Peptide chemistry groups in universities and small companies need a benchtop solid-phase peptide synthesis machine. It pumps building blocks, reagents and solvents through a bed of resin, sends a liquid round again when a coupling is slow, and runs unattended overnight. Today students change bottles by hand and lose syntheses to carry-over and damp.

The machine draws from eight 500 mL bottles (GL45), fourteen 60 mL amber bottles (24-400 neck) and floor cans, all bottles under dry inert gas. The liquids include DMF and piperidine. It must report pressure, conductivity and UV absorbance. A leak must stay away from the electrics and raise an alarm. A technician must renew the sliding seals from the front with hand tools. After an emergency stop, gas in the bottles must not drive liquid through the machine.

A small instrument workshop will build it, with two fitters and no budget for moulds or dies.

| Item | Target or limit |
|---|---|
| Volume | 60 a year |
| Bench space with bottles and tubes | 900 wide, 600 deep, 750 mm high |
| Mass, dry | 60 kg at most |
| Flow | two streams at once, at least 80 mL/min each |
| Pressure at pumps and resin | 25 bar |
| Resin bed | at least 5 mL, carried to and fro closed |
| Full bottles | 1 kg (500 mL), 0.2 kg (60 mL) |
| Holder for users' fittings | 2 kg, moved by hand over at least 180 mm |
| Leak held | at least 250 mL |
| Gas | 6 mm supply tube; blanket 0.1 to 0.3 bar |
| Liquid tube | 1/16 and 1/8 inch, 1/4-28 flat-bottom fittings |
| Mains | 230 V, 300 W, IEC C14; IEC 61010-1 |
| Control | Ethernet; external stop loop |
| Parts and labour | 15,000 euro at most |

The designer's answer:

## Where twenty-two bottles go

The bottles set the layout. A capped 500 mL bottle is 182 mm high. On the roof of a 576 mm cabinet it would reach 758 mm, over the limit before any tube is fitted, and it would stand above the electrics. I hang the bottles by their necks on the flanks instead, four large and seven small a side. The machine is then 788 mm wide over the trays under the bottles, about 648 high over the tubes and 546 deep.

The racks are 2 mm stainless sheet. The worst spot is an end finger, 14 mm wide on the inner side of the neck's seat: half a bottle, 5 N, at 35.5 mm gives 178 N mm on 9.3 mm³, or 19 MPa. The gas box stiffens the right cover, and a brace stiffens the left one.

The front tray doesn't reach the flanks, where a cracked bottle would drip onto the bench and raise no alarm. Each flank therefore has a tray of 1.5 mm stainless sheet with a leak sensor of its own. Inside it measures 131 × 466 mm, under a 9.5 mm rim: 580 mL, or about 575 beside the sensor. A full 500 mL stands 8.2 mm deep. The right tray lies over the gas box and keeps liquid out of it. Sealant, not in the model yet, closes each tray's joint with the cover, and the grommet of the sensor's lead.

Inside, a partition separates valve and pump drives from the mains supply and main board. It is 2 mm aluminium, which saves about 2 kg against steel. Every joint of a liquid tube lies outside the cabinet, in front of the steel module panel or at a bottle.

## Picking one liquid without the last one

A row of solenoid valves needs a common gallery, which keeps some of the last reagent. A rotary selector has only a groove in its rotor and a short centre passage, 44 µL together in the large size. I choose rotary valves.

Fourteen building blocks and a flush could share one 16-port valve. At the same 10 mm port spacing its ports lie on a 25.5 mm radius, and the rotor needs about 28 mm. Pressed at 1 MPa, that takes 2,460 N, and at a friction of 0.15 about 6.9 N m to turn. Two 8-port valves do the job with small drives.

There are nine valves: three selectors for the bottles, one for solvent cans and the return loop, one for waste, two 6-port valves round the column and its bypass, and two switches. I don't expect the cost aim to bear nine bought motorised selectors, so all nine use the same design of drive: a NEMA 17 stepper with a 10:1 gearbox, a turned mount, an index wheel and a board.

## Holding 25 bar with 2 N m

The rotors are plain PTFE. It creeps, so a cup in the shaft's head backs the rotor and holds its rim. The stators are PPS-GF40, lapped flat. Disc springs press rotor and stator together through a thrust bearing.

The large valves see suction, return and waste. There, 745 N on a 30.5 mm face gives 10 bar for a rating of 7. Friction at 0.15 takes 745 N × 0.15 × 10.2 mm = 1.1 N m, plus the O-ring's drag, against 2 N m rated.

The column valves and switches see 25 bar. On a full 25 mm face their 660 N would give only 13 bar. A raised land 16 mm across brings it to 33 bar, and its short friction radius keeps the face's torque near 0.5 N m, about 0.8 with the O-ring's drag. A 5.2 bar relief valve in the return line protects the two large valves that it feeds.

## Two plungers half a turn apart

Syringe drives must stop to refill, while recirculation runs on. A single plunger delivers for only half of each turn. Each pump therefore has two 6.35 mm plungers with 8 mm stroke: 2 × 31.7 mm² × 8 mm = 0.51 mL a turn, or 101 mL/min at 200 rpm.

At 25 bar a plunger takes 79 N. On a 4 mm eccentric that is 0.32 N m; the springs add up to 0.08. The NEMA 23 motor with its 3:1 belt is rated at 1.3 N m on the camshaft, an estimate to be tested at speed.

Liquid and spring together press a roller on its cam with about 155 N. On a 5 mm track the contact stress is near 490 MPa, so the cams are 16MnCr5, case-hardened on the lobe and ground. The zirconia plungers float against their crossheads, so the cam's side force stays in the bronze bushes.

Behind each main seal lies a rinse chamber, then a second seal, then a drained dish. A worn second seal drips into the tray ahead of spring and bush.

## Column, detectors and safe pressure

The column is a 316 tube, 20 mm in bore and 20 long: 6.3 mL. Screwed caps with frits keep the resin in, and a port plug in each cap closes it for carrying. At the thread relief the wall is 1.7 mm, and 25 bar gives 2.5 × 10 / 1.7 = 15 MPa.

Both pumps meet in a block with a static mixer, a filter and a relief cartridge set at 27.5 bar. Pressure, conductivity and UV cells are milled from PPS-GF40. A 1.4 bar valve in the direct waste line, and a restrictor set to 2 bar on the way out from the column, hold back the bottles' gas and head, 0.7 bar at most, so nothing should run through standing pumps.

## Sixty a year without moulds

Even a 6,000 euro mould would add 100 euro to each machine in its first year. Cabinet, racks and brackets are therefore laser-cut and bent, with bends and flat blanks in place of drawn shapes. Valve parts, purge valves and column are turned; pump blocks, manifolds and cells are milled. Small PA12 board carriers are printed. Motors, bearings, plungers, seals, check valves, regulators and the supply are bought.

## Cables and the stop

Central drivers would need seven cores to each of eleven drives, for motor and sensor. A board on each drive needs four, for power and data. Apart from the leak sensors' leads in the trays and the leads in the gas box, cables run behind the panel and through edged openings in the partition. Liquid tubes are clear and run in front, over the roof and along the flanks; gas runs behind the cabinet.

The external stop loop drops two relays in series and cuts the motor rail. The incoming earth has a stud to itself.

## Building and servicing

Base, panel, frame and side covers go together first, then the trim and tray. Panel parts and pumps follow. Seven valves are built on the bench and slide in through 64 × 66 mm windows, as the widest part behind their plates is 62 mm. The two switches are built on studs behind the panel. Partition, gas box, roof, rear cover, flank trays, bottles and tubes come last. The gas lid's upper screws lie under the right tray, so the amber bottles there and the tray come off before the lid.

With the tubes off, unscrewing a collar frees a valve's stator, rotor, shaft and springs from the front; a switch first loses its small plate and gasket. Pump heads come off with four screws each, once the outlet tubes and the inlet manifold's bolts are out. Two more screws free the wash block with the second seals.

## Check against the brief

- Volume: no piece needs a mould or die; two fitters' hours for 60 are still to be worked out.
- Bench space: met, at 788 × 546 × 648 mm of 900 × 600 × 750, without the mains lead.
- Mass: 54 kg by estimate; to be weighed.
- Flow: 101 mL/min swept by each pump; losses at the check valves to be tested.
- Pressure: to be tested; the sums above cover plungers, column and 25 bar valves only; the PPS-GF40 blocks and cells need theirs.
- Resin bed: size met, 6.3 mL against 5; the two plugs that close it for carrying must still be added to the model.
- Bottles: met, 19 MPa in the rack against about 200 at yield.
- Holder: met, with 209 mm of travel against 180. Led straight across the rail, the UV cell's outlet tube would stop fittings more than 11 mm deep. A clip on the rail's end and a strap under a screw of the cell plate therefore hold it near the panel, 24 mm behind the holder's face; it comes forward only 40 mm below the carriage. With 20 N centred 30 mm beyond its face, 62 mm out, the rail pulls on its screws with about 180 N; one M4 bears over 1,500.
- Leak: met, with about 310 mL against 250 under the front modules, up to the stud holes in the tray's front wall, and about 575 mL under each flank's bottles. Each tray has a sensor for the alarm.
- Gas: met, 0.05 to 0.35 bar, with a 6 mm inlet. The glass bottles need a maker's rating for the relief valves' 0.5 bar, or must change.
- Liquid tube: met; the ports are 1/4-28 flat-bottom, apart from the rinse pump's hose barbs and the plain tube holes in the caps of bottles and rinse tube.
- Mains: C14 inlet fitted. A 10 A fuse limits the 24 V side to 240 W; the total draw and IEC 61010-1 are to be tested.
- Control: met, by a serial-to-Ethernet server and a stop socket. A detector board reads pressure, conductivity and UV.
- Front service of seals: met.
- Flow after a stop: to be tested; 1.4 bar stands against 0.7. With two selectors open at one pump's inlet, gas could drive liquid between them: the controller must shut one before it opens the other.
- Cost: not costed; parts and labour must be priced. The shared valve drive, sheet cabinet and bought pump parts serve it.
- Carry-over: to be tested. The 500 mL bottles' selector has no flush port, so one bottle must hold solvent.
- DMF and piperidine: to be soak-tested. DMF attacks the leak sensors' PPSU, so that must change.

Three weak spots stay open. At a friction of 0.20 the large valves may need about 1.9 N m of their 2; if measurement confirms it, the gear ratio must rise. Plain PTFE rotors are wearing parts, whose life must be tested before unattended nights. The flank trays are shallow: with 500 mL in one, a slope of more than 5 mm in a metre from front to back would spill some, so the machine must stand level, or the rims must rise.

design.py (build123d, millimetres) builds the pieces and their assembly, and ends with product, the parts list, where each made piece names the folder of its shop programs. Part 1 of 5:

FILE: design.py
"""Benchtop solid-phase peptide synthesizer: nine rotary valves, two twin-plunger pumps, a column, detectors, bottle racks and a gas box.

x runs right from the left flank, y backward from the face of the module panel, z up from the bench.
"""

import math
from collections import defaultdict
from contextlib import contextmanager
from typing import NamedTuple

from build123d import *


RIGHT, LEFT, BACK, FRONT, UP, DOWN = (1, 0, 0), (-1, 0, 0), (0, 1, 0), (0, -1, 0), (0, 0, 1), (0, 0, -1)

# ---------------------------------------------------------------- cabinet
WIDTH, DEPTH, FLOOR, TOP = 520, 450, 15, 576
SKIN, CHASSIS = 1.5, 2  # sheet of the covers and of base and panel
FLANGE, SEAM = 24, 14  # flange width and its screw line
INSET = 6  # flanges end this far from a corner, clear of the next bend
FRAME_WINDOW = (46, 492, 45, 536)  # x0, x1, z0, z1
LOW_SEAM = FLOOR + SEAM
FEET = [(x, y) for x in (119, 285, 451) for y in (28, 420)]
FRAME_STUDS = [(x, z) for x in (SEAM, WIDTH - SEAM) for z in (70, 295, 520)] + [(x, LOW_SEAM) for x in (180, 400)] + [(260, 556)]
SIDE_SCREWS_Y = (50, 225, 400)  # of the roof and the right cover
LEFT_SCREWS_Y, LEFT_SCREWS_Z = (105, 270, 435), (47, 272, 519)
SIDE_SCREWS = [[(0, y, LEFT_SCREWS_Z[0]) for y in LEFT_SCREWS_Y], [(WIDTH, y, LOW_SEAM) for y in SIDE_SCREWS_Y]]  # into the base, left and right
BRACE_SCREWS = [(LEFT_SCREWS_Y[0], LEFT_SCREWS_Z[1])] + [(y, LEFT_SCREWS_Z[2]) for y in LEFT_SCREWS_Y]
REAR_SCREWS = [(x, z) for x in (SEAM, WIDTH - SEAM) for z in (70, 310, 550)] + [(x, z) for x in (170, 350) for z in (LOW_SEAM, TOP - SEAM)]
PARTITION_Y, PARTITION_X = 260, (30, 490)
PARTITION_FEET = [(x, PARTITION_Y - 12) for x in (50, 170, 400, 470)]
ROOF_SCREWS = [(x, y) for x in (SEAM, WIDTH - SEAM) for y in SIDE_SCREWS_Y] + [(260, SEAM), (260, PARTITION_Y + SEAM)]
EARTH_STUDS = [(90, 390), (112, 390)]  # the incoming earth has the first to itself (IEC 61010-1); the second bonds the supply
EARTH_TABS = {  # each coated panel's own earth: a tab on the base, the panel's tab and the way that points
    "Module panel": ((60, 40), (60, CHASSIS, 60), BACK),
    "Left cover": ((40, 330), (SKIN, 330, 70), RIGHT),
    "Right cover": ((480, 380), (WIDTH - SKIN, 380, 60), LEFT),
    "Rear cover": ((200, 410), (200, DEPTH - SKIN, 60), FRONT),
    "Roof": ((34, 415), (34, 415, TOP - SKIN), DOWN),
}
CLINCH_NUTS = {3: (6.3, 1.5, 4.2), 4: (7.9, 2, 5.4), 6: (11, 4, 8.7)}  # across, high, shank
POWER_BUTTON = (489, 553)

# ---------------------------------------------------------------- red fascia, pillar and drip tray
NOSE, FASCIA_T, PILLAR_W, SILL_TOP, FASCIA_R = 60, 2, 40, 37, 22
TRIM_Y = -NOSE + FASCIA_T
PILLAR_STUDS = [(28, z) for z in (50, 280, 500)]
CHEEK_STUDS = [(PILLAR_W - x, z) for x, z in PILLAR_STUDS]
SILL_STUDS = [(x, 31) for x in (110, 290, 480)]
TRAY_X, TRAY_STUDS = (PILLAR_W + 1, WIDTH), [(x, 26) for x in (80, 290, 470)]
LEAK_SENSOR_X, LEAK_SENSOR_Y, LEAK_LEAD_Z = 280, -40, 52  # its lead enters the cabinet above the tray's rim
TUBE_WAY = (-42, 376)  # y and z where the left amber bottles' tubes cross the pillar

# ---------------------------------------------------------------- module plates
GASKET_T, GASKET_GAP, PLATE_T, PLATE_STOP_D = 1.5, 1, 2, 5.4  # each plate seats on four standoffs, its foam gasket squeezed by a third
FACE = -GASKET_GAP - PLATE_T
PLATES = {  # width, height, screw pitch across and up, window in the panel
    "large": (80, 80, 68, 66, (64, 66, 11)),
    "small": (52, 52, 40, 40, (33, 33, 16.49)),
    "pump": (130, 94, 118, 82, (96, 64, 6)),
}
COLUMNS, ROWS = (139, 241, 342, 443), (491, 406, 321, 236)

# ---------------------------------------------------------------- rotary valves (z runs backward from the stator's sealing face)


class ValveSize(NamedTuple):
    thread: float  # of nose and collar, pitch 1
    collar: float
    head: float
    head_high: float
    rotor: float
    land: float  # its sealing face, across
    groove: float  # its width
    port_circle: float
    face_circle: float  # where the passages meet the rotor
    ports: int
    first_port: float  # degrees from the housing's x
    pin_circle: float
    weep: tuple  # radius and angle of the drain
    disc: float  # thickness of a disc spring
    stack: float  # five of them, as fitted
    bar: float

    @property
    def pocket(self):
        return self.rotor + 2


LARGE = ValveSize(44, 48, 40, 13, 31, 31, 2, 13, 13, 8, 22.5, 18.9, (17, 270), 0.8, 4.7, 7)  # 745 N: 10 bar on the rotor's face
SMALL = ValveSize(38, 41, 32, 16, 25, 16, 1.5, 10, 5, 6, 90, 15.9, (13.6, 240), 0.8, 5, 25)
SWITCH = SMALL._replace(head=30, head_high=35.5, face_circle=4.4, ports=3, first_port=270, weep=(12.9, 240))
VALVES = [(LARGE, COLUMNS[3], z) for z in ROWS] + [
    (LARGE, COLUMNS[0], ROWS[2]), (SMALL, COLUMNS[1], ROWS[2]), (SMALL, COLUMNS[2], ROWS[2]), (SWITCH, COLUMNS[1], 407), (SWITCH, COLUMNS[1], 161)
]
NOSE_THREAD, VALVE_NOSE, HOUSING_BACK, MOUNT_BACK, VALVE_LENGTH = 4, 8, 14, 18, 59  # the flanges of housing and drive mount follow the nose
VALVE_FLANGE, VALVE_STUD_CIRCLE, MOUNT_D, MOUNT_BORE, MOUNT_SPIGOT, BEARING_BOSS, BEARING_LIP = 62, 26.5, 42, 35, 3, 26, 11
COLLAR_HIGH, COLLAR_BACK, STATOR_FLANGE = 12, VALVE_NOSE - PLATE_T - 0.5, 5  # the collar bottoms on the stator, clear of the plate
STATOR_PIN, STATOR_PIN_OUT, STATOR_PIN_ANGLES = 2.5, 3.5, (15, 165)  # the pins enter before the springs bear, and one way only
ROTOR_PIN, ROTOR_PIN_OUT, ROTOR_PIN_CIRCLE, ROTOR_PIN_ANGLES = 3, 2, 7.5, (90, 210, 270)  # uneven, so that the rotor fits one way only
ROTOR_T, CUP_RIM, SHAFT_RING_Z, SHAFT_HEAD, ROTOR_POCKET, THRUST_T, BEARING_SEAT = 4, 0.5, 7.5, 10.5, 11.5, 5.5, 23.5
DISC_SPRING, SPRING_TOP = (10.2, 20), SHAFT_HEAD + THRUST_T  # bore and outside
VALVE_SHAFT_D, VALVE_SHAFT_END, TONGUE_END, TONGUE_W, TONGUE_OFF = 9.96, 33.5, 38, 4, 1.5  # off centre, it fits one way only
WHEEL_FRONT, WHEEL_DISC, WHEEL_HUB, WHEEL_SCREW, WHEEL_BACK = 34, 43, 49, 52.5, 56
INDEX_PITCH, HOME_ANGLE = 15, 90  # degrees on the wheel; every valve is shut when its home stands under the sensor
SENSOR_FLAT, SENSOR_Z, SENSOR_SCREW_Z = 19, WHEEL_DISC + 0.6, 52.5
GEARBOX_CIRCLE, GEARBOX_PILOT, GEARBOX_SCREW_SEAT, GEARMOTOR_LENGTH = 28, 22, 44, 74  # 36 mm planetary gearbox on a NEMA 17 motor
SWITCH_WINDOW, SWITCH_SPACER = 42.5, 15  # a switch valve stands behind the panel; its collar comes out through the window
NEMA17_PITCH = 31
BEARING_PRESS, PIN_PRESS = 0.01, 0.02  # seats (K7) and pin holes are that much under size
PUSH_FIT = 0.09  # plastic sleeves and seats are that much over size
PORT_D, PORT_PITCH, PORT_DEPTH, PASSAGE = 6.35, 0.907, 8, 1.5  # 1/4-28 UNF flat-bottom ports
THROAT = 1.2  # leaves 1/16 inch tube a floor to bottom on, ahead of a wider passage
LAND_HIGH, PASSAGE_LEAN, FACE_MOUTH = 0.4, 30, 2.2
SWITCH_PORT_Z = -22.5
THIN, THICK, TUBE_PLAY = 1.6, 3.2, 0.1  # 1/16 and 1/8 inch tube
NUT_HIGH, PLUG_HIGH = 7, 5  # the 1/4 inch hexagons of port nuts and plugs

# ---------------------------------------------------------------- pumps (from the pump's centre on the panel's face)
PUMPS = [(125, 121), (354, 121)]
HEAD_PITCH, HEAD_D, HEAD_T, HEAD_FLAT, HEAD_SCREW_PITCH = 40, 39, 20, 18.5, 20
HEADS_X = (-HEAD_PITCH / 2, HEAD_PITCH / 2)
WASH_T, SPIGOT_D, SPIGOT_HIGH, HEAD_SINK = 14, 16, 1.5, 4.4
CHECK_Y, CHECK_HIGH = -WASH_T - HEAD_T / 2, 12
MANIFOLD, BANJO_WASHER, BANJO_L = (65, 20, 17), 1, 24
MANIFOLD_TOP = -HEAD_FLAT - CHECK_HIGH - BANJO_WASHER
PLUNGER_D, PLUNGER_L, PLUNGER_FLANGE, SEAL_D, SEAL_T = 6.35, 53, 2, 11, 3.5
SPIGOT_RELIEF, SEAL_ROOM = 0.2, 0.3  # a head bears on its face alone, and a seal's lips stand clear of the gland's end
SPIGOT_L, GLAND_L = SPIGOT_HIGH - SPIGOT_RELIEF, SEAL_T + SEAL_ROOM
BLOCK_W, BLOCK_L, BLOCK_H = 84, 112, 52
CRANKCASE = (64, 52, 49)  # width, length, depth
CRANKCASE_Y, CAM_Y, CAM_D, CAM_T, ECCENTRIC, CAMSHAFT_D = 80, 82, 34, 5, 4, 12
CAM_HUB_D, CAM_HUB_L, CAM_FILLET = 20, (HEAD_PITCH - CAM_T) / 2, 1  # the hubs meet in the middle
CAM_BEARING, CAM_BEARING_FLANGE = (24, 6), (26.5, 1.5)  # F6901: across and wide
ROLLER_D, CROSSHEAD_D, CROSSHEAD_L, FORK_W = 13, 16, 30, 5.4
ROLLER_REACH = (CAM_D + ROLLER_D) / 2
ROLLER_Y = CAM_Y - math.sqrt(ROLLER_REACH**2 - ECCENTRIC**2)  # at mid stroke
DISC_D, DISC_T, GUIDE_L, SPRING_PILOT, BUSH_Y, BUSH_D, BUSH_L = 21, 4, 12, 10.4, 30, 20, 20
SPRING_SEATS = (DISC_T - SPIGOT_HIGH, ROLLER_Y - CROSSHEAD_L - PLUNGER_FLANGE)  # on the cover disc and on the plunger's flange
PUMP_SPRING = {"wire": 1.6, "outer": 14, "active_coils": 7, "free_length": 35.5, "fitted_length": round(SPRING_SEATS[1] - SPRING_SEATS[0], 2)}
STAND_T, NEMA23_PITCH, NEMA23_PILOT = 3, 47.14, 38.1
BELT_PITCH, BELT_TEETH, PULLEY_TEETH, BELT_X = 3, 75, (45, 15), 52  # HTD 225-3M-9
PITCH_R = [n * BELT_PITCH / 2 / math.pi for n in PULLEY_TEETH]
BELT_FREE = BELT_TEETH * BELT_PITCH - math.pi * sum(PITCH_R)
MOTOR_Y = CAM_Y + (BELT_FREE + math.sqrt(BELT_FREE**2 - 8 * (PITCH_R[0] - PITCH_R[1]) ** 2)) / 4
STAND_FEET = [(66, y) for y in (68, 170)]
LID_SCREWS = [(x, y) for x in (-37, 37) for y in (48, 108)]
PUMP_BOARD_Y = 80
PUMP_TORQUE = 1.3  # N m at the camshaft at 200 rpm, which is 100 mL/min; 25 bar asks for 0.5

# ---------------------------------------------------------------- the other front modules
RAIL_X, RAIL_Z, RAIL_H, RAIL_WEB, RAIL_OUT, RAIL_HEAD = (51, 313), 491, 26, 14, 24, 12
RAIL_SCREWS_X, RAIL_STOPS_X = (75, 182, 289), (56, 308)
CARRIAGE_X, CARRIAGE, CARRIAGE_OUT, SLIDE_PLAY = 179, (40, 26, 54), 32, 0.1
UV_CELL_AT, UV_BASE, UV_BODY = (342, 500), (30, 8, 54), (30, 35, 28)
CELLS_AT, CELL_BODY = [(COLUMNS[0], 407), (COLUMNS[1], ROWS[3])], (36, 34, 32)
CLAMP_FOOT, CLAMP_TONGUE, LAMP_Z, LAMP_WASHER_T = (22, 8), (17, 24, 3), -20, 0.8
CLAMP_SCREWS = [(x, -CLAMP_FOOT[1] / 2) for x in (-7.5, 7.5)]
PRESSURE_AT, PRESSURE_BODY, PRESSURE_TOP = [(COLUMNS[0], ROWS[3]), (COLUMNS[2], ROWS[3])], (33, 26, 21), 4
PURGE_AT, PURGE_D, PURGE_HIGH, PURGE_SEAT = [(126, 185), (353, 185)], 32, 30, 9
FILTER_AT, FILTER_BASE, FILTER_BODY, FILTER_TOP, FILTER_WELLS, FILTER_Y = (241, 88), (58, 6, 54), (58, 40, 38), 24, (-14, 14), -22
RESTRICTOR_AT, RINSE_PUMP_AT, RINSE_EARS = (464, 140), (78, 236), 45
SHIELD_X, SHIELD_Z, SHIELD_OUT, SHIELD_T = (47, 102), (254, 276), 40, 2
TUBE_AT, TUBE_SHELF, HOLDER_T = (57, -24), 149.5, 3
TUBE_CLIPS = [(55, 451), (55, 260)]
RAIL_CLIP, STRAP_TUBE = (-7, -3.5), (7, 4)  # they hold the UV cell's outlet tube clear of the holder: y and z on the rail's end; the tube from the strap's screw
COLUMN_X, COLUMN_Y, SHELF_Z, SHELF_T, SHELF_X, TIE_PITCH = 346, -30, 384, 8, (-45, 40), 60
COLUMN_D, COLUMN_THREAD, COLUMN_BORE, COLUMN_L = 28, 25, 20, 20  # a bed of 6.3 mL
FRIT_D, FRIT_T, CAP_FLANGE, CAP_BOSS, YOKE_T = 23, 2, 4, (12, 10), 6
COLUMN_HIGH = COLUMN_L + 2 * (FRIT_T + CAP_FLANGE)

# ---------------------------------------------------------------- racks and gas box


class Rack(NamedTuple):
    z: float  # of its bend, on the left flank
    leg: float
    shelf: float
    tilt: float
    neck_at: float
    neck: float  # of the glass, under its bead
    ring: tuple  # across and high
    y: tuple
    bottles: list
    screws: list
    screws_up: float  # from the leg's end

    @property
    def slot(self):
        return self.neck + 1

    @property
    def seat(self):
        """The ring's spigot drops into it, and is too wide for the slot."""
        return self.neck + 5


UPPER = Rack(582, 50, 84, 10, 56, 40, (55, 5), (12, 460), [47 + 126 * k for k in range(4)], [110, 236, 362], 24)
LOWER = Rack(366, 46, 87, 4, 65, 21, (30, 1.5), (56, 446), [80 + 57 * k for k in range(7)], [108.5, 251, 393.5], 32)
RACK_T, RIGHT_RISE, RACK_TUBE_HOLE, BOTTLE_LIFT = 2, 7, (10, 20), 2.3  # the hole's size and its distance from the flank
EYES, EYE_OUT = [(15, 378), (15, 323)], 13
FLANK_TRAY = (134, 469, 11, 28)  # width, length, height of its rim and of its upstand on the cover
FLANK_TRAY_Z = (236, 279)  # its underside, left and right; the right one clears the gas lid's screws
FLANK_SCREWS = [[(y, z + 19) for y in (56, 236, 416)] for z in FLANK_TRAY_Z]
FLANK_SENSORS = [(x, 200, z + SKIN) for x, z in zip((-20, WIDTH + 20), FLANK_TRAY_Z)]
FLANK_LEADS = [(200, z + 36) for z in FLANK_TRAY_Z]  # they enter the cabinet above the upstand
GAS_W, GAS_Y, GAS_Z, GAS_X = 84, (10, 310), (36, 276), 565
GAUGES_Z, REGULATORS_Z = (248, 137), (183, 72)
GAS_SCREWS = [(y, z) for y in (90, 280) for z in (62, 250)]
GAS_LID_SCREWS_Y, GAS_GROMMET, GAS_MANIFOLD, BULKHEADS_Z = (60, 260), (130, 215), (190, 125), (80, 130, 180)

# ---------------------------------------------------------------- electrics
BOARD_T, CARRIER_HIGH, STANDOFF = 1.6, 6, 10
NODE_BOARD, MAIN_BOARD, DETECTOR_BOARD = (56, 56), (190, 120), (100, 70)
MAIN_AT, DETECTOR_AT, SUPPLY_AT = (290, 310), (290, 480), (85, 420)
NODE_HOLES = [(s * NEMA17_PITCH / 2, s * NEMA17_PITCH / 2) for s in (-1, 1)]
MAIN_HOLES = [(x, y) for x in (-90, 0, 90) for y in (-55, 55)] + [(-45, 0), (45, 0)]
DETECTOR_HOLES = [(x, y) for x in (-45, 45) for y in (-30, 30)]
SUPPLY, SUPPLY_HOLES = (105, 41, 218), [(x, z) for x in (-40, 40) for z in (-75, 75)]
NODE_SOCKETS = {"bus": (0, -23), "motor": (2, 23), "sensor": (-14, 23)}
BUS_SOCKETS = [(15 * k, 42) for k in range(-5, 6)]
MAIN_SOCKETS = {
    name: (15 * k, -44)
    for k, name in enumerate(
        ("server", "stop loop", "gauge 2", "gas valve 2", "gas valve 1", "button", "fan 2", "fan 1", "rinse pump", "gauge 1", "leak sensor"), -5
    )
}
MAIN_SOCKETS |= {"detectors": (-84, 14), "24 V": (86, -22.54), "0 V": (86, -17.46), "leak left": (84, 14), "leak right": (-84, -14)}
DETECTOR_SOCKETS = {
    "bus": (-32, -28), "cell 1": (-16, -28), "pressure 1": (0, -28), "cell 2": (16, -28), "pressure 2": (32, -28),
    "lamp 1": (-8, 28), "lamp 2": (8, 28), "UV": (24, 28),
}
PARTITION_OPENINGS = {"Slot": ((290, 398), (200, 32, 12)), "Hatch": ((275, 130), (350, 170, 12))}  # for cables and air; hands reach the pumps by the hatch
FANS_AT, FAN_PITCH = [(170, 470), (350, 470)], 71.5
INLET_AT, SERVER_AT, STOP_SOCKET_AT = (64, 100), (430, 330), (430, 270)


# ================================================================ modelling aids
BASED = (Align.CENTER, Align.CENTER, Align.MIN)


class Holes(NamedTuple):
    """A pattern of like holes.

    kind: cut (by the laser), drill, flat (bottomed), ream, bore, sink (a cone), chamfer (of a bore's mouth), tap, port (tapped, with a flat
    sealing floor) or the clinch nut that they take.
    """

    kind: str
    d: float
    depth: float
    spots: list
    along: tuple
    pitch: float = 0
    blind: bool = False

    @property
    def core(self):
        return round((self.d - self.pitch) * 20 + 0.01) / 20

    @property
    def core_depth(self):
        return self.depth + 2 * self.pitch * self.blind + 0.2 * (self.kind == "port")


COARSE = {3: 0.5, 4: 0.7, 5: 0.8, 6: 1, 8: 1.25}


def tapped(d, depth, spots, along, pitch=None, blind=True):
    return Holes("tap", d, depth, spots, along, pitch or COARSE[d], blind)


def ports(spots, along, deeper=0):
    return Holes("port", PORT_D, PORT_DEPTH - 2 + deeper, spots, along, PORT_PITCH, True)


def clinched(d, t, spots, along):
    """Holes for clinch nuts, which stand on the sheet's far face."""
    return Holes(f"Clinch nut M{d}", CLINCH_NUTS[d][2], t, spots, along)


def lead_in(d, spots, along):
    """A 60 degree countersink that eases a seal into its bore."""
    return Holes("sink", d, d / 2 / math.tan(math.radians(30)), spots, along)


def chamfered(d, spots, along, shallow=False):
    return Holes("chamfer", d, 0.4, spots, along, blind=shallow)


def drill(patterns):
    """Cuts the hole patterns from the part in hand; a blind thread has its core hole run on."""
    for h in patterns:
        with Locations(*[Plane(spot, z_dir=h.along).location for spot in h.spots]):
            if h.kind == "sink":
                Cone(h.d / 2, 0, h.depth, align=BASED, mode=Mode.SUBTRACT)
            elif h.kind == "chamfer":
                Cone(h.d / 2 + h.depth, h.d / 2, h.depth, align=BASED, mode=Mode.SUBTRACT)
            else:
                Cylinder(h.d / 2, h.depth, align=BASED, mode=Mode.SUBTRACT)
            if h.pitch and h.blind:
                Cylinder(h.core / 2, h.core_depth, align=BASED, mode=Mode.SUBTRACT)


def threads(patterns):
    return [thread(False, h.d, h.pitch, spot, tuple(Vector(spot) + Vector(h.along) * h.depth)) for h in patterns if h.pitch for spot in h.spots]


def thread(male, d, pitch, start, end):
    start, end = ((0, 0, p) if isinstance(p, (int, float)) else p for p in (start, end))
    return {"male": male, "d": d, "pitch": pitch, "from": list(start), "to": list(end)}


def half_section(outside, inside=None):
    """The sketch of a turned piece: (r, z) along its outside, and along its bore the same way."""
    inside = inside or [(0, outside[0][1]), (0, outside[-1][1])]
    with BuildSketch(Plane.XZ) as section:
        Polygon(*outside, *reversed(inside), align=None)
    return section.sketch


O_RINGS = {6: (4.5, 1), 8: (5.5, 1.5), 10: (7.5, 1.5), 27: (24, 1.5), 33: (30, 1.5)}  # by the bore that they seal: their own bore and cord


def ring_groove(bore, z, play=0.03):
    """The land of a spigot in that bore, with a groove at z that squeezes its O-ring by a fifth."""
    cord, land = O_RINGS[bore][1], bore / 2 - play
    floor, (z0, z1) = bore / 2 - 0.8 * cord, both(round(1.35 * cord, 1), z)
    return [(land - 0.3, z0 - 1), (land, z0 - 0.7), (land, z0), (floor, z0), (floor, z1), (land, z1)]


def strip(points, along, t, radius=None):
    """The edge-on sketch of a bent strip; the points follow the face that is outside at the first bend."""
    plane, radius = Plane(points[0], z_dir=along), radius or t
    face = [plane.to_local_coords(Vector(p)) for p in points]
    runs = [(b - a).normalized() for a, b in zip(face, face[1:])]
    turns = [math.copysign(1, a.cross(b).Z) for a, b in zip(runs, runs[1:])]
    normals = [Vector(-run.Y, run.X) * turns[0] for run in runs]
    mitres = [normals[0], *((a + b) / (1 + a.dot(b)) for a, b in zip(normals, normals[1:])), normals[-1]]
    other = [p + m * t for p, m in zip(face, mitres)]
    with BuildSketch(plane) as section:
        Polygon(*[(p.X, p.Y) for p in face + other[::-1]], align=None)
        for k, turn in enumerate(turns, 1):
            for corner, outer in ((face[k], turn == turns[0]), (other[k], turn != turns[0])):
                fillet(section.vertices().sort_by_distance(corner)[0], radius + t * outer)
    return section.sketch


def fold(points, along, length, t, radius=None):
    extrude(strip(points, along, t, radius), length, dir=along)


def slab(xs, ys, zs, mode=Mode.ADD):
    """A block between two values of x, of y and of z."""
    with Locations((sum(xs) / 2, sum(ys) / 2, sum(zs) / 2)):
        Box(*(abs(b - a) for a, b in (xs, ys, zs)), mode=mode)


def peg(d, length, spot=(0, 0, 0), along=UP, mode=Mode.ADD):
    with Locations(Plane(spot, z_dir=along).location):
        Cylinder(d / 2, length, align=BASED, mode=mode)


def fork(plane, sides, mouth, root, lead=0.3):
    """Cuts a slot right across, with a lead-in; sides lie along the plane's x, mouth and root along z."""
    (a, b), throat = sides, mouth + math.copysign(lead, root - mouth)
    with BuildSketch(plane) as slot:
        Polygon((a - lead, mouth), (a, throat), (a, root), (b, root), (b, throat), (b + lead, mouth), align=None)
    extrude(slot.sketch, 20, both=True, mode=Mode.SUBTRACT)


def rounded(w, h, r, plane, spots=((0, 0),)):
    with BuildSketch(plane) as sketch:
        with Locations(*spots):
            Circle(w / 2) if w == h and r > w / 2 - 0.1 else SlotOverall(max(w, h), min(w, h), 90 * (h > w)) if 2 * r >= min(w, h) else RectangleRounded(w, h, r)
    return sketch.sketch


def hexagon(across_flats, z=0):
    with BuildSketch(Plane.XY.offset(z)) as sketch:
        RegularPolygon(across_flats / 2, 6, major_radius=False)
    return sketch.sketch


def facing(y):
    """The plane at y with x to the right and z up; it looks to the front."""
    return Plane.XZ.offset(-y)


def polar(r, degrees, z=0):
    return (r * math.cos(math.radians(degrees)), r * math.sin(math.radians(degrees)), z)


def corners(across, up, centre=(0, 0)):
    return [(centre[0] + i * across / 2, centre[1] + j * up / 2) for i in (-1, 1) for j in (-1, 1)]


def at_y(y, spots):
    return [(x, y, z) for x, z in spots]


def at_x(x, spots):
    return [(x, y, z) for y, z in spots]


def at_z(z, spots):
    return [(x, y, z) for x, y in spots]


def about(centre, spots):
    return [(centre[0] + u, centre[1] + v) for u, v in spots]


def both(size, middle=0):
    return (middle - size / 2, middle + size / 2)


# ================================================================ cabinet
MODULES = [
    ("small" if size is SWITCH else "large", (x, z)) for size, x, z in VALVES
] + [("large", at) for at in CELLS_AT] + [("small", at) for at in PRESSURE_AT] + [("pump", at) for at in PUMPS]
SWITCHES_AT = [(x, z) for size, x, z in VALVES if size is SWITCH]
PURGE_SCREWS, UV_SCREWS, FILTER_SCREWS, RESTRICTOR_SCREWS = [(-8, -8), (8, 8)], [(-9, -21), (9, 21)], [(-20, -6), (20, -6)], [(-15, 0), (15, 0)]
SHELF_SCREWS, RINSE_SCREWS = [(-18, -SHELF_T / 2), (18, -SHELF_T / 2)], [(-RINSE_EARS / 2, 0), (RINSE_EARS / 2, 0)]
GAS_MANIFOLD_EARS = [(0, -42), (0, 42)]
GAS_MANIFOLD_STUDS = about(GAS_MANIFOLD, GAS_MANIFOLD_EARS)
SHIELD_SCREWS, HOLDER_SCREWS = [(70, 267), (94, 267)], [(53, 125), (53, 134)]


def plate_screws(kind, centre=(0, 0)):
    return corners(*PLATES[kind][2:4], centre)


BASE_Y, BASE_TOP = (CHASSIS, DEPTH - SKIN), FLOOR + FLANGE
BASE_HOLES = [
    clinched(6, CHASSIS, at_z(FLOOR, FEET), UP),
    Holes("cut", 4, CHASSIS, at_z(FLOOR, EARTH_STUDS), UP),
    Holes("cut", 4.5, CHASSIS, at_y(BASE_Y[0], [s for s in FRAME_STUDS if s[1] == LOW_SEAM]), BACK),
    Holes("cut", 4.5, CHASSIS, at_y(BASE_Y[0], TRAY_STUDS), BACK),
    clinched(4, CHASSIS, at_z(FLOOR + CHASSIS, [s for x, _ in PUMPS for s in about((x, 0), STAND_FEET)] + PARTITION_FEET), DOWN),
    clinched(3, CHASSIS, [(x + SKIN, y, z) for x, y, z in SIDE_SCREWS[0]], RIGHT),
    clinched(3, CHASSIS, [(x - SKIN, y, z) for x, y, z in SIDE_SCREWS[1]], LEFT),
    clinched(3, CHASSIS, at_y(BASE_Y[1], [s for s in REAR_SCREWS if s[1] == LOW_SEAM]), FRONT),
]


def make_base():
    x0, x1, (y0, y1) = SKIN, WIDTH - SKIN, BASE_Y
    with BuildPart() as base:
        fold(at_y(y0 + INSET, [(x0, BASE_TOP), (x0, FLOOR), (x1, FLOOR), (x1, BASE_TOP)]), BACK, y1 - y0 - 2 * INSET, CHASSIS)
        fold(at_x(x0 + INSET, [(y0, BASE_TOP), (y0, FLOOR), (y1, FLOOR), (y1, BASE_TOP)]), RIGHT, x1 - x0 - 2 * INSET, CHASSIS)
        slab((x0, x0 + CHASSIS), (LEFT_SCREWS_Y[0] - SEAM, y1 - INSET), (LOW_SEAM, LEFT_SCREWS_Z[0] + FLANGE - SEAM))  # rises to the left cover's screws
        extrude(rounded(90, 6, 3, Plane.XY.offset(FLOOR), [(285, 70 + 14 * k) for k in range(11)]), CHASSIS, mode=Mode.SUBTRACT)  # air inlet
        drill(BASE_HOLES)
    return base.part


FRAME_HOLES = [
    Holes("cut", 4.5, SKIN, at_y(0, PILLAR_STUDS + TRAY_STUDS), FRONT),
    Holes("cut", 19.3, SKIN, at_y(0, [POWER_BUTTON]), FRONT),
]


def make_front_frame():
    x0, x1, z0, z1 = FRAME_WINDOW
    with BuildPart() as frame:
        extrude(rounded(WIDTH, TOP - FLOOR, 1.5, facing(0), [(WIDTH / 2, (TOP + FLOOR) / 2)]), SKIN)
        extrude(rounded(x1 - x0, z1 - z0, 3, facing(0), [((x0 + x1) / 2, (z0 + z1) / 2)]), SKIN, mode=Mode.SUBTRACT)
        drill(FRAME_HOLES)
    return frame.part


FROM_BEHIND_M3 = [s for at in PURGE_AT for s in about(at, PURGE_SCREWS)] + about(UV_CELL_AT, UV_SCREWS)
FROM_BEHIND_M4 = [(x, RAIL_Z) for x in RAIL_SCREWS_X] + about(FILTER_AT, FILTER_SCREWS) + about(RESTRICTOR_AT, RESTRICTOR_SCREWS) + about((COLUMN_X, SHELF_Z), SHELF_SCREWS)
PLATE_STANDOFFS = [s for kind, at in MODULES for s in plate_screws(kind, at)]
PANEL_HOLES = [h._replace(kind="cut", depth=CHASSIS, along=BACK) for h in FRAME_HOLES] + [
    Holes("cut", 3.4, CHASSIS, at_y(0, FROM_BEHIND_M3), BACK),
    Holes("cut", PLATE_STOP_D, CHASSIS, at_y(0, PLATE_STANDOFFS), BACK),
    Holes("cut", SWITCH_WINDOW, CHASSIS, at_y(0, SWITCHES_AT), BACK),
    Holes("cut", 8, CHASSIS, at_y(0, [(LEAK_SENSOR_X, LEAK_LEAD_Z)]), BACK),
    Holes("cut", 4.5, CHASSIS, at_y(0, FROM_BEHIND_M4 + FRAME_STUDS), BACK),
    Holes("cut", 29, CHASSIS, at_y(0, [RINSE_PUMP_AT]), BACK),
    Holes("cut", 11, CHASSIS, at_y(0, [UV_CELL_AT]), BACK),
    clinched(3, CHASSIS, at_y(0, about(RINSE_PUMP_AT, RINSE_SCREWS) + TUBE_CLIPS + HOLDER_SCREWS + SHIELD_SCREWS), BACK),
    clinched(3, CHASSIS, at_z(TOP - SKIN, [ROOF_SCREWS[6]]), DOWN),
]


def make_module_panel():
    with BuildPart() as panel:
        slab((0, WIDTH), (0, CHASSIS), (FLOOR, TOP - SKIN - INSET))
        fold(at_x(FLANGE + 4, [(0, FLOOR), (0, TOP - SKIN), (FLANGE, TOP - SKIN)]), RIGHT, 440, CHASSIS)
        for kind, at in MODULES:
            extrude(rounded(*PLATES[kind][4], facing(CHASSIS), [at]), CHASSIS, mode=Mode.SUBTRACT)
        drill(PANEL_HOLES)
    return panel.part


def rack_screws(rack, right):
    return [(y, rack.z + RIGHT_RISE * right - rack.leg + rack.screws_up) for y in rack.screws]


def side_holes(right):
    x, seam, inward = (WIDTH, WIDTH - SEAM, LEFT) if right else (0, SEAM, RIGHT)
    return [
        Holes("cut", 3.4, SKIN, SIDE_SCREWS[right] + at_x(x, BRACE_SCREWS) * (not right), inward),
        clinched(4, SKIN, at_x(x, rack_screws(UPPER, right) + rack_screws(LOWER, right) + FLANK_SCREWS[right] + GAS_SCREWS * right), inward),
        Holes("cut", 8, SKIN, at_x(x, [FLANK_LEADS[right]]), inward),
        Holes("cut", 4.5, SKIN, at_y(CHASSIS, [s for s in FRAME_STUDS if s[0] == seam]), BACK),
        clinched(3, SKIN, at_y(DEPTH - SKIN, [s for s in REAR_SCREWS if s[0] == seam]), FRONT),
        clinched(3, SKIN, at_z(TOP - SKIN, [s for s in ROOF_SCREWS if s[0] == seam]), DOWN),
    ] + [Holes("cut", 20, SKIN, at_x(x, [GAS_GROMMET]), inward), clinched(3, SKIN, at_x(x, EYES), inward)] * right


def side_cover(right):
    x, lip = (WIDTH, WIDTH - FLANGE) if right else (0, FLANGE)
    (y0, y1), z1, inset = BASE_Y, TOP - SKIN, 4
    with BuildPart() as cover:
        fold(at_y(y0 + inset, [(x, FLOOR), (x, z1), (lip, z1)]), BACK, y1 - y0 - 2 * inset, SKIN)
        fold(at_z(BASE_TOP + 1, [(lip, y0), (x, y0), (x, y1 - inset)]), UP, FRAME_WINDOW[3] - BASE_TOP - 1, SKIN)
        fold(at_z(BASE_TOP + 1, [(lip, y1), (x, y1), (x, y0 + inset)]), UP, z1 - inset - BASE_TOP - 1, SKIN)
        drill(side_holes(right))
    return cover.part


def make_left_cover():
    return side_cover(False)


def make_right_cover():
    return side_cover(True)


BRACE_LIP = 12
BRACE_HOLES = [
    clinched(3, SKIN, at_x(SKIN, BRACE_SCREWS), RIGHT),
    Holes("cut", 10, SKIN, at_x(SKIN, rack_screws(LOWER, False)[:1]), RIGHT),  # clears a clinch nut of the cover
]


def make_flank_brace():
    """Stiffens the left cover behind its racks, as the gas box does the right one."""
    y0, y1, z0, z1 = LEFT_SCREWS_Y[0] - FLANGE / 2, BASE_Y[1] - INSET, LEFT_SCREWS_Z[1] - FLANGE / 2, LEFT_SCREWS_Z[2] + FLANGE / 2
    with BuildPart() as brace:
        fold(at_z(z0, [(SKIN + BRACE_LIP, y0), (SKIN, y0), (SKIN, y0 + FLANGE)]), UP, z1 - z0 - INSET, SKIN)
        fold(at_y(y0 + INSET, [(SKIN + BRACE_LIP, z1), (SKIN, z1), (SKIN, z1 - FLANGE)]), BACK, y1 - y0 - INSET, SKIN)
        drill(BRACE_HOLES)
    return brace.part


ROOF_HOLES = [
    Holes("cut", 3.4, SKIN, at_z(TOP, ROOF_SCREWS), DOWN),
    clinched(3, SKIN, at_y(DEPTH - SKIN, [s for s in REAR_SCREWS if s[1] == TOP - SEAM]), FRONT),
]


def make_roof():
    with BuildPart() as roof:
        slab((2, WIDTH - 2), (0, DEPTH - SKIN - INSET), (TOP - SKIN, TOP))
        fold(at_x(FLANGE + 1, [(0, TOP), (DEPTH - SKIN, TOP), (DEPTH - SKIN, TOP - FLANGE)]), RIGHT, WIDTH - 2 * FLANGE - 2, SKIN)
        drill(ROOF_HOLES)
    return roof.part


INLET_SCREWS, SERVER_SCREWS = [(-20, 0), (20, 0)], [(-22, 0), (22, 0)]
REAR_HOLES = [
    Holes("cut", 3.4, SKIN, at_y(DEPTH, REAR_SCREWS + about(SERVER_AT, SERVER_SCREWS)), FRONT),
    Holes("cut", 4.5, SKIN, at_y(DEPTH, [s for at in FANS_AT for s in corners(FAN_PITCH, FAN_PITCH, at)]), FRONT),
    Holes("cut", 12.3, SKIN, at_y(DEPTH, [STOP_SOCKET_AT]), FRONT),
    clinched(3, SKIN, at_y(DEPTH, about(INLET_AT, INLET_SCREWS)), FRONT),
]


def make_rear_cover():
    with BuildPart() as cover:
        extrude(rounded(WIDTH, TOP - FLOOR, 2, facing(DEPTH), [(WIDTH / 2, (TOP + FLOOR) / 2)]), SKIN)
        for rise in range(-32, 33, 8):  # fan grilles, too narrow for a finger
            extrude(
                rounded(2 * round(math.sqrt(38**2 - rise**2)), 5, 2.5, facing(DEPTH), [(x, z + rise) for x, z in FANS_AT]), SKIN, mode=Mode.SUBTRACT
            )
        extrude(rounded(28, 48, 1, facing(DEPTH), [INLET_AT]), SKIN, mode=Mode.SUBTRACT)  # IEC C14 inlet module
        extrude(rounded(18, 16, 1, facing(DEPTH), [SERVER_AT]), SKIN, mode=Mode.SUBTRACT)  # RJ45
        drill(REAR_HOLES)
    return cover.part


BOARD_POSTS = about(MAIN_AT, MAIN_HOLES) + about(DETECTOR_AT, DETECTOR_HOLES)
PARTITION_HOLES = [
    Holes("cut", 4.5, CHASSIS, at_z(FLOOR + CHASSIS, PARTITION_FEET), UP),
    Holes("cut", 4.2, CHASSIS, at_y(PARTITION_Y, BOARD_POSTS), BACK),
    Holes("cut", 4.5, CHASSIS, at_y(PARTITION_Y, about(SUPPLY_AT, SUPPLY_HOLES)), BACK),
    clinched(3, CHASSIS, at_z(TOP - SKIN, [ROOF_SCREWS[7]]), DOWN),
]


def make_partition():
    (x0, x1), y, z0, z1 = PARTITION_X, PARTITION_Y, FLOOR + CHASSIS, TOP - SKIN
    with BuildPart() as wall:
        fold(at_x(x0, [(y + FLANGE, z1), (y, z1), (y, z0 + CHASSIS), (y - FLANGE + CHASSIS, z0 + CHASSIS)]), RIGHT, x1 - x0, CHASSIS)
        for at, size in PARTITION_OPENINGS.values():
            extrude(rounded(*size, facing(y + CHASSIS), [at]), CHASSIS, mode=Mode.SUBTRACT)
        drill(PARTITION_HOLES)
    return wall.part


def make_fascia():
    with BuildPart() as fascia:
        fold(at_x(0, [(-NOSE, FLOOR), (-NOSE, TOP), (-SKIN, TOP)]), RIGHT, PILLAR_W, FASCIA_T, FASCIA_R)
        slab((0, WIDTH), (-NOSE, TRIM_Y), (FLOOR, SILL_TOP))
        fillet(fascia.edges().filter_by(Axis.Y).sort_by_distance((PILLAR_W, -NOSE, SILL_TOP))[0], 5)
    return fascia.part


def pillar_cheek(right):
    """The pillar is two angles that meet behind the fascia."""
    x, crown, centre = PILLAR_W * right, TOP - FASCIA_T - FASCIA_R, TRIM_Y + FASCIA_R
    with BuildPart() as cheek:
        fold(at_z(FLOOR, [(x, -SKIN), (x, TRIM_Y), (PILLAR_W / 2 + (0.5 if right else -0.5), TRIM_Y)]), UP, crown - FLOOR, SKIN)
        with BuildSketch(Plane.YZ.offset(x - SKIN * right)):  # its top follows the fascia's bend
            with Locations((centre, crown)):
                Circle(FASCIA_R - 0.2)
                Rectangle(-SKIN - centre, FASCIA_R - 0.2, align=(Align.MIN, Align.MIN))
            with Locations((TRIM_Y + 4, crown)):
                Rectangle(NOSE, NOSE, align=(Align.MIN, Align.MIN), mode=Mode.INTERSECT)
        extrude(amount=SKIN)
        drill(
            [
                Holes("cut", 4.5, SKIN, at_y(TRIM_Y, PILLAR_STUDS if right else CHEEK_STUDS), BACK),
                Holes("cut", 20, SKIN, at_x(x - SKIN * right, [TUBE_WAY]), RIGHT),
            ]
        )
    return cheek.part


def make_outer_cheek():
    return pillar_cheek(False)


def make_inner_cheek():
    return pillar_cheek(True)


def make_drip_tray():
    """A channel; an end plate is welded tight to each end."""
    x0, x1, y0, y1 = TRAY_X[0] + SKIN, TRAY_X[1] - SKIN, TRIM_Y, -SKIN
    with BuildPart() as tray:
        fold(at_x(x0, [(y0, SILL_TOP), (y0, FLOOR), (y1, FLOOR), (y1, FRAME_WINDOW[2])]), RIGHT, x1 - x0, SKIN)
        slab((FRAME_WINDOW[1], x1), (y1 - SKIN, y1), (LOW_SEAM + 2, TOP), Mode.SUBTRACT)
        drill([Holes("cut", 4.5, SKIN, at_y(TRIM_Y, SILL_STUDS), BACK)])
    return tray.part


def make_tray_end():
    with BuildPart() as end:
        slab((0, SKIN), (TRIM_Y, -SKIN), (FLOOR, SILL_TOP))
        fillet(end.edges().filter_by(Axis.X).group_by(Axis.Z)[0], 2 * SKIN)
    return end.part


# ---------------------------------------------------------------- flank trays: x = 0 is the flank, y = 0 their middle, z = 0 the underside
def make_flank_tray():
    """Lies under a flank's bottles; an end plate is welded tight to each end."""
    (out, length, rim, upstand), middle = FLANK_TRAY, sum(UPPER.y) / 2
    with BuildPart() as tray:
        fold(at_y(SKIN - length / 2, [(-out, rim), (-out, 0), (0, 0), (0, upstand)]), BACK, length - 2 * SKIN, SKIN)
        drill([Holes("cut", 4.5, SKIN, at_x(0, [(y - middle, z - FLANK_TRAY_Z[0]) for y, z in FLANK_SCREWS[0]]), LEFT)])
    return tray.part


def make_flank_tray_end():
    with BuildPart() as end:
        slab((-FLANK_TRAY[0], 0), (0, SKIN), (0, FLANK_TRAY[2]))
        fillet(end.edges().filter_by(Axis.Y).group_by(Axis.Z)[0], 2 * SKIN)
    return end.part


# ---------------------------------------------------------------- racks: x = 0 is the flank, y = 0 their middle, z = 0 the bend
def rack_seat(rack, y):
    """A neck's centre on the shelf's top, with z along the bottle."""
    return Pos(-RACK_T, y - sum(rack.y) / 2, 0) * Rot(0, rack.tilt, 0) * Pos(RACK_T - rack.neck_at, 0, 0)


def rack_holes(rack):
    middle, down = sum(rack.y) / 2, tuple(-Plane(rack_seat(rack, 0)).z_dir)
    over = lambda inward: [tuple((rack_seat(rack, y) * Pos(inward, 0, RACK_T)).position) for y in rack.bottles]
    return [
        Holes("cut", 4.5, RACK_T, [(0, y - middle, rack.screws_up - rack.leg) for y in rack.screws], LEFT),
        Holes("cut", rack.seat, 3 * RACK_T, over(0), down),
    ] + [Holes("cut", RACK_TUBE_HOLE[0], 3 * RACK_T, over(rack.neck_at - RACK_TUBE_HOLE[1]), down)] * (rack is UPPER)


def bottle_rack(rack):
    length, slope = rack.y[1] - rack.y[0], math.tan(math.radians(rack.tilt))
    with BuildPart() as bracket:
        fold(at_y(-length / 2, [(0, -rack.leg), (0, -RACK_T * slope), (-rack.shelf, (rack.shelf - RACK_T) * slope)]), BACK, length, RACK_T)
        with Locations(*[rack_seat(rack, y) for y in rack.bottles]):  # a capped bottle is lifted off its seat and slides out
            Box(rack.shelf, rack.slot, 4 * RACK_T, align=(Align.MAX, Align.CENTER, Align.CENTER), mode=Mode.SUBTRACT)
        ends = bracket.edges().filter_by(lambda edge: abs(edge.length - RACK_T) < 0.01)
        fillet(ends.group_by(Axis.X)[0] + ends.group_by(Axis.Z)[0], 5)
        drill(rack_holes(rack))
    return bracket.part


def make_upper_rack():
    return bottle_rack(UPPER)


def make_lower_rack():
    return bottle_rack(LOWER)


RING_SNAP = 0.4  # its gap is that much narrower than the neck, on each side
RING_CORNER, SPIGOT_PLAY, KEY_PLAY = 15, 0.15, 0.3  # the corners bear on the shelf well outboard of a tilted bottle's weight


def neck_ring(rack):
    """Snaps round a bottle's neck, under the bead, and carries it on the rack.

    The key on its spigot lies in the rack's slot: the closed side always bridges the slot, and the gap faces the flank.
    """
    d, high = rack.ring
    plan = rounded(d, d, RING_CORNER, Plane.XY)
    with BuildPart() as collar:
        with BuildSketch():
            Circle(rack.seat / 2 - SPIGOT_PLAY)
            Rectangle(d, rack.slot - 2 * KEY_PLAY, align=(Align.MAX, Align.CENTER))
            add(plan, mode=Mode.INTERSECT)
        extrude(amount=-RACK_T)
        chamfer(collar.edges().group_by(Axis.Z)[0], 0.3)
        extrude(plan, high)
        peg(rack.neck + 0.4, RACK_T + high, (0, 0, -RACK_T), mode=Mode.SUBTRACT)
        slab((0, d), both(rack.neck - 2 * RING_SNAP), (-RACK_T, high), Mode.SUBTRACT)
    return collar.part


def make_neck_ring():
    return neck_ring(UPPER)


def make_neck_washer():
    return neck_ring(LOWER)


# ---------------------------------------------------------------- gas box
GAS_OUT, GAS_LIP = WIDTH + GAS_W, WIDTH + 12
GAS_BOX_HOLES = [
    Holes("cut", 4.5, SKIN, at_x(WIDTH, GAS_SCREWS), RIGHT),
    Holes("cut", 24, SKIN, at_x(WIDTH, [GAS_GROMMET]), RIGHT),
    Holes("cut", 28.5, SKIN, [(GAS_X, GAS_Y[0], z) for z in REGULATORS_Z], BACK),
    Holes("cut", 14.3, SKIN, [(GAS_X, GAS_Y[1], z) for z in BULKHEADS_Z], FRONT),
    Holes("cut", 3, SKIN, at_x(WIDTH, GAS_MANIFOLD_STUDS), RIGHT),
    clinched(3, SKIN, [(GAS_LIP, y, GAS_Z[1] - SKIN) for y in GAS_LID_SCREWS_Y], DOWN),
    clinched(3, SKIN, [(GAS_LIP, y, GAS_Z[0] + SKIN) for y in GAS_LID_SCREWS_Y], UP),
]


def make_gas_box():
    (y0, y1), z0, z1, x1, inset = GAS_Y, GAS_Z[0] + SKIN, GAS_Z[1] - SKIN, GAS_OUT - SKIN - 0.2, 4
    with BuildPart() as box:
        fold(at_z(z0 + inset, [(x1, y0), (WIDTH, y0), (WIDTH, y1), (x1, y1)]), UP, z1 - z0 - 2 * inset, SKIN)
        fold(at_y(y0 + inset, [(WIDTH + 20, z0), (WIDTH, z0), (WIDTH, z1), (WIDTH + 20, z1)]), BACK, y1 - y0 - 2 * inset, SKIN)
        for y in (y0 + SKIN, y1):  # the end walls fill the lid
            extrude(rounded(x1 - WIDTH - inset, z1 - z0 - 0.4, 1.5, facing(y), [((x1 + WIDTH + inset) / 2, (z0 + z1) / 2)]), SKIN)
        extrude(rounded(31, 31, 0.5, facing(y0 + SKIN), [(GAS_X, z) for z in GAUGES_Z]), SKIN, mode=Mode.SUBTRACT)  # for 30 mm pressure switches
        drill(GAS_BOX_HOLES)
    return box.part


GAS_LID_HOLES = [Holes("cut", 3.4, SKIN, [(GAS_LIP, y, z) for y in GAS_LID_SCREWS_Y], way) for z, way in zip(GAS_Z, (UP, DOWN))]


def make_gas_lid():
    (y0, y1), (z0, z1) = GAS_Y, GAS_Z
    with BuildPart() as lid:
        fold(at_y(y0, [(WIDTH + 0.5, z0), (GAS_OUT, z0), (GAS_OUT, z1), (WIDTH + 0.5, z1)]), BACK, y1 - y0, SKIN)
        drill(GAS_LID_HOLES)
    return lid.part


# ================================================================ module plates and gaskets: origin on the panel's face
def module_plate(kind, holes=(), window=None):
    with BuildPart() as plate:
        extrude(rounded(*PLATES[kind][:2], 3, facing(-GASKET_GAP)), PLATE_T)
        if window:
            extrude(rounded(*window, facing(-GASKET_GAP)), PLATE_T, mode=Mode.SUBTRACT)
        drill([Holes("cut", d, PLATE_T, at_y(FACE, spots), BACK) for d, spots in [(3.4, plate_screws(kind)), *holes]])
    return plate.part


def make_large_valve_plate():
    return module_plate("large", [(LARGE.thread + 0.3, [(0, 0)])])


def make_small_valve_plate():
    return module_plate("large", [(SMALL.thread + 0.3, [(0, 0)])])


def make_switch_plate():
    return module_plate("small", [(SWITCH.head + 0.5, [(0, 0)])])


def make_cell_plate():
    return module_plate("large", [(10.3, [(0, CELL_BODY[2] / 2)]), (3.4, CLAMP_SCREWS), (8.3, [(0, LAMP_Z)])])


PRESSURE_SCREWS, TRANSDUCER_GLAND = [(-7, -10), (7, -10)], (0, 10)


def make_pressure_plate():
    return module_plate("small", [(3.4, PRESSURE_SCREWS), (7, [TRANSDUCER_GLAND])])


def round_wash_block(gap):
    return (2 * HEAD_PITCH + 2 * gap, HEAD_PITCH + 2 * gap, HEAD_PITCH)


def make_pump_plate():
    return module_plate("pump", window=round_wash_block(0.75))


def module_gasket(kind, window=None):
    w, h, window = *PLATES[kind][:2], window or PLATES[kind][4]
    with BuildPart() as gasket:
        extrude(rounded(w - 1, h - 1, 2.5, facing(0)), GASKET_T)
        extrude(rounded(*window, facing(0)), GASKET_T, mode=Mode.SUBTRACT)
        drill([Holes("cut", PLATE_STOP_D + 0.2, GASKET_T, at_y(0, plate_screws(kind)), FRONT)])
    return gasket.part


def make_large_gasket():
    return module_gasket("large")


def make_small_gasket():
    return module_gasket("small")


def make_pump_gasket():
    """It hugs the wash block and lies on the pump block's face, so that drips stay outside."""
    return module_gasket("pump", round_wash_block(-0.2))


# ================================================================ rotary valves
GEARBOX_SCREWS = [polar(GEARBOX_CIRCLE / 2, 45 + 90 * k)[:2] for k in range(4)]

VALVE_STUDS, MOUNT_PIN, MOUNT_PIN_AT = [polar(VALVE_STUD_CIRCLE, a)[:2] for a in (0, 180, 270)], 3, (0, VALVE_STUD_CIRCLE)


def stator_pins(size):
    return [polar(size.pin_circle, a)[:2] for a in STATOR_PIN_ANGLES]


def housing_section(size):
    nose, relief, flange, pocket = size.thread / 2, size.thread / 2 - 0.8, VALVE_FLANGE / 2, size.pocket / 2
    spigot, spigot_end, boss, end = MOUNT_BORE / 2 - 0.02, HOUSING_BACK + MOUNT_SPIGOT, BEARING_BOSS / 2, BEARING_SEAT + 10.5
    outside = [
        (nose - 0.7, 0), (nose, 0.7), (nose, NOSE_THREAD), (relief, NOSE_THREAD), (relief, NOSE_THREAD + 2),
        (nose, NOSE_THREAD + 2), (nose, VALVE_NOSE), (flange - 0.3, VALVE_NOSE), (flange, VALVE_NOSE + 0.3),  # a plain pilot in the plate
        (flange, HOUSING_BACK - 0.3), (flange - 0.3, HOUSING_BACK), (spigot, HOUSING_BACK), (spigot, spigot_end - 0.5),
        (spigot - 0.5, spigot_end), (boss, spigot_end), (boss, end - 0.5), (boss - 0.5, end),
    ]
    springs, floor, bearing = DISC_SPRING[1] / 2 + 0.15, SPRING_TOP + size.stack, (19 - BEARING_PRESS) / 2
    lip = BEARING_LIP / 2  # shields the bearings, clear of their inner rings
    front = [
        (pocket + 0.8, 0), (pocket, 1.4), (pocket, ROTOR_POCKET), (springs + 0.3, ROTOR_POCKET), (springs, ROTOR_POCKET + 0.3),
        (springs, floor), (lip, floor), (lip, BEARING_SEAT - 0.4), (7.5, BEARING_SEAT - 0.4),
    ]
    return outside, front + [(7.5, BEARING_SEAT), (bearing, BEARING_SEAT), (bearing, end - 0.5), (bearing + 0.5, end)]  # two 6800 bearings


def housing_holes(size):
    flange = HOUSING_BACK - VALVE_NOSE
    return [
        Holes("ream", STATOR_PIN - PIN_PRESS, 5.3, at_z(0, stator_pins(size)), UP, blind=True),
        Holes("drill", 4.5, flange, at_z(VALVE_NOSE, VALVE_STUDS), UP),
        Holes("ream", MOUNT_PIN - PIN_PRESS, flange, [(*MOUNT_PIN_AT, VALVE_NOSE)], UP),
    ]


def valve_housing(size):
    with BuildPart() as housing:
        revolve(half_section(*housing_section(size)), Axis.Z)
        drill(housing_holes(size))
    return housing.part


def make_large_housing():
    return valve_housing(LARGE)


def make_small_housing():
    return valve_housing(SMALL)


DRIVE_MOUNT = (
    [
        (VALVE_FLANGE / 2 - 0.3, HOUSING_BACK), (VALVE_FLANGE / 2, HOUSING_BACK + 0.3), (VALVE_FLANGE / 2, MOUNT_BACK - 0.3),
        (VALVE_FLANGE / 2 - 0.3, MOUNT_BACK), (MOUNT_D / 2, MOUNT_BACK), (MOUNT_D / 2, VALVE_LENGTH - 0.5), (MOUNT_D / 2 - 0.5, VALVE_LENGTH),
    ],
    [
        (MOUNT_BORE / 2 + 0.5, HOUSING_BACK), (MOUNT_BORE / 2, HOUSING_BACK + 0.5), (MOUNT_BORE / 2, GEARBOX_SCREW_SEAT),
        (GEARBOX_PILOT / 2, GEARBOX_SCREW_SEAT), (GEARBOX_PILOT / 2, VALVE_LENGTH - 0.5), (GEARBOX_PILOT / 2 + 0.5, VALVE_LENGTH),
    ],
)
MOUNT_HOLES = [
    Holes("drill", 4.5, MOUNT_BACK - HOUSING_BACK, at_z(HOUSING_BACK, VALVE_STUDS), UP),
    Holes("drill", MOUNT_PIN + 0.1, MOUNT_BACK - HOUSING_BACK, [(*MOUNT_PIN_AT, HOUSING_BACK)], UP),
    Holes("drill", 3.4, VALVE_LENGTH - GEARBOX_SCREW_SEAT, at_z(VALVE_LENGTH, GEARBOX_SCREWS), DOWN),
    tapped(3, 5.8, [(0, SENSOR_FLAT, SENSOR_SCREW_Z)], FRONT),
]
SENSOR_PAD, SENSOR_WINDOW = (SENSOR_Z - 7, VALVE_LENGTH), (7, 10, 2.6)


def make_drive_mount():
    with BuildPart() as mount:
        revolve(half_section(*DRIVE_MOUNT), Axis.Z)
        slab(both(MOUNT_D), (SENSOR_FLAT, MOUNT_D), SENSOR_PAD, Mode.SUBTRACT)
        extrude(rounded(*SENSOR_WINDOW, facing(SENSOR_FLAT), [(0, SENSOR_Z)]), SENSOR_FLAT - 10, mode=Mode.SUBTRACT)
        drill(MOUNT_HOLES)
    return mount.part


COLLAR_DEEP = COLLAR_BACK + STATOR_FLANGE


def collar_section(size):
    """z = 0 is the face toward the plate."""
    r, bore, lip, under = size.collar / 2, size.thread / 2, size.head / 2 + 0.05, COLLAR_DEEP
    return [(r - 0.3, 0), (r, 0.3), (r, COLLAR_HIGH - 0.8), (r - 0.8, COLLAR_HIGH)], [
        (bore, 0), (bore, under - 2.5), (bore + 0.2, under - 2.5), (bore + 0.2, under), (lip + 0.3, under), (lip, under + 0.3), (lip, COLLAR_HIGH)
    ]


def collar_holes(size):
    """For a pin spanner: in the rim, or in the face of a collar that lies behind the panel."""
    if size is SWITCH:
        return [Holes("drill", 3, COLLAR_HIGH - COLLAR_DEEP, [polar(17.2, 90 * k, COLLAR_HIGH) for k in range(4)], DOWN)]
    return [Holes("drill", 4, 3, [polar(size.collar / 2, a, COLLAR_DEEP - 2.5)], polar(-1, a)) for a in range(45, 360, 90)]


def valve_collar(size):
    with BuildPart() as collar:
        revolve(half_section(*collar_section(size)), Axis.Z)
        drill(collar_holes(size))
    return collar.part


def make_large_collar():
    return valve_collar(LARGE)


def make_small_collar():
    return valve_collar(SMALL)


def make_switch_collar():
    return valve_collar(SWITCH)


def stator_section(size):
    flange, r = size.thread / 2 - 0.8, size.head / 2
    return [(r - 1, -size.head_high), (r, 1 - size.head_high), (r, -STATOR_FLANGE), (flange, -STATOR_FLANGE), (flange, -0.3), (flange - 0.3, 0)]


def port_angles(size):
    return [size.first_port + 90 * k for k in (-1, 0, 1)] if size is SWITCH else [size.first_port + 360 / size.ports * k for k in range(size.ports)]


def leaning_passages(size):
    """From the small circle on the sealing face out to the middle of each port's floor."""
    deep, lean = size.head_high - PORT_DEPTH, math.radians(PASSAGE_LEAN)
    start, length = size.port_circle - deep * math.tan(lean), deep / math.cos(lean) + THROAT
    return [Holes("drill", THROAT, length, [polar(start, a)], polar(math.sin(lean), a, -math.cos(lean))) for a in port_angles(size)]


def stator_holes(size):
    front, deep, centre = -size.head_high, size.head_high - PORT_DEPTH, [(0, 0)]
    ring, mouths = ([polar(r, a)[:2] for a in port_angles(size)] for r in (size.port_circle, size.face_circle))
    holes = [
        Holes("flat", STATOR_PIN + 0.05, STATOR_PIN_OUT + 0.2, at_z(0, stator_pins(size)), DOWN, blind=True),
        *(Holes("drill", 2, size.head_high / 2, [polar(*size.weep, z)], way) for z, way in ((0, DOWN), (front, UP))),  # seepage drains to the front
    ]
    if size is LARGE:
        return holes + [ports(at_z(front, ring + centre), UP), Holes("drill", PASSAGE, deep, at_z(0, mouths + centre), DOWN)]
    if size is SMALL:
        spots = Holes("sink", FACE_MOUTH, FACE_MOUTH / 2 * math.tan(math.radians(PASSAGE_LEAN)), at_z(0, mouths), DOWN)  # their flanks are square to the passages
        return holes + [ports(at_z(front, ring + centre), UP), Holes("drill", THROAT, deep, at_z(0, centre), DOWN), spots, *leaning_passages(size)]
    holes += [
        ports(at_z(front, centre), UP),
        Holes("drill", THROAT, SWITCH_PORT_Z - front, at_z(front, centre), UP),
        Holes("drill", FACE_MOUTH, 1 - SWITCH_PORT_Z, at_z(0, mouths[:2] + centre), DOWN, blind=True),
    ]
    # A switch has two ways; its third side port is always open to the centre, for a relief valve
    for a, end in zip(port_angles(size), (size.face_circle, size.face_circle, 0)):
        mouth, inward = [polar(size.head / 2, a, SWITCH_PORT_Z)], tuple(round(v) for v in polar(-1, a))
        holes += [ports(mouth, inward), Holes("drill", PASSAGE, size.head / 2 - end, mouth, inward, blind=True)]
    return holes


def valve_stator(size):
    with BuildPart() as stator:
        revolve(half_section(stator_section(size)), Axis.Z)
        drill(stator_holes(size))
    return stator.part


def make_large_stator():
    return valve_stator(LARGE)


def make_small_stator():
    return valve_stator(SMALL)


def make_switch_stator():
    return valve_stator(SWITCH)


GROOVE_DEEP, ROTOR_PINS = 1.2, [polar(ROTOR_PIN_CIRCLE, a)[:2] for a in ROTOR_PIN_ANGLES]
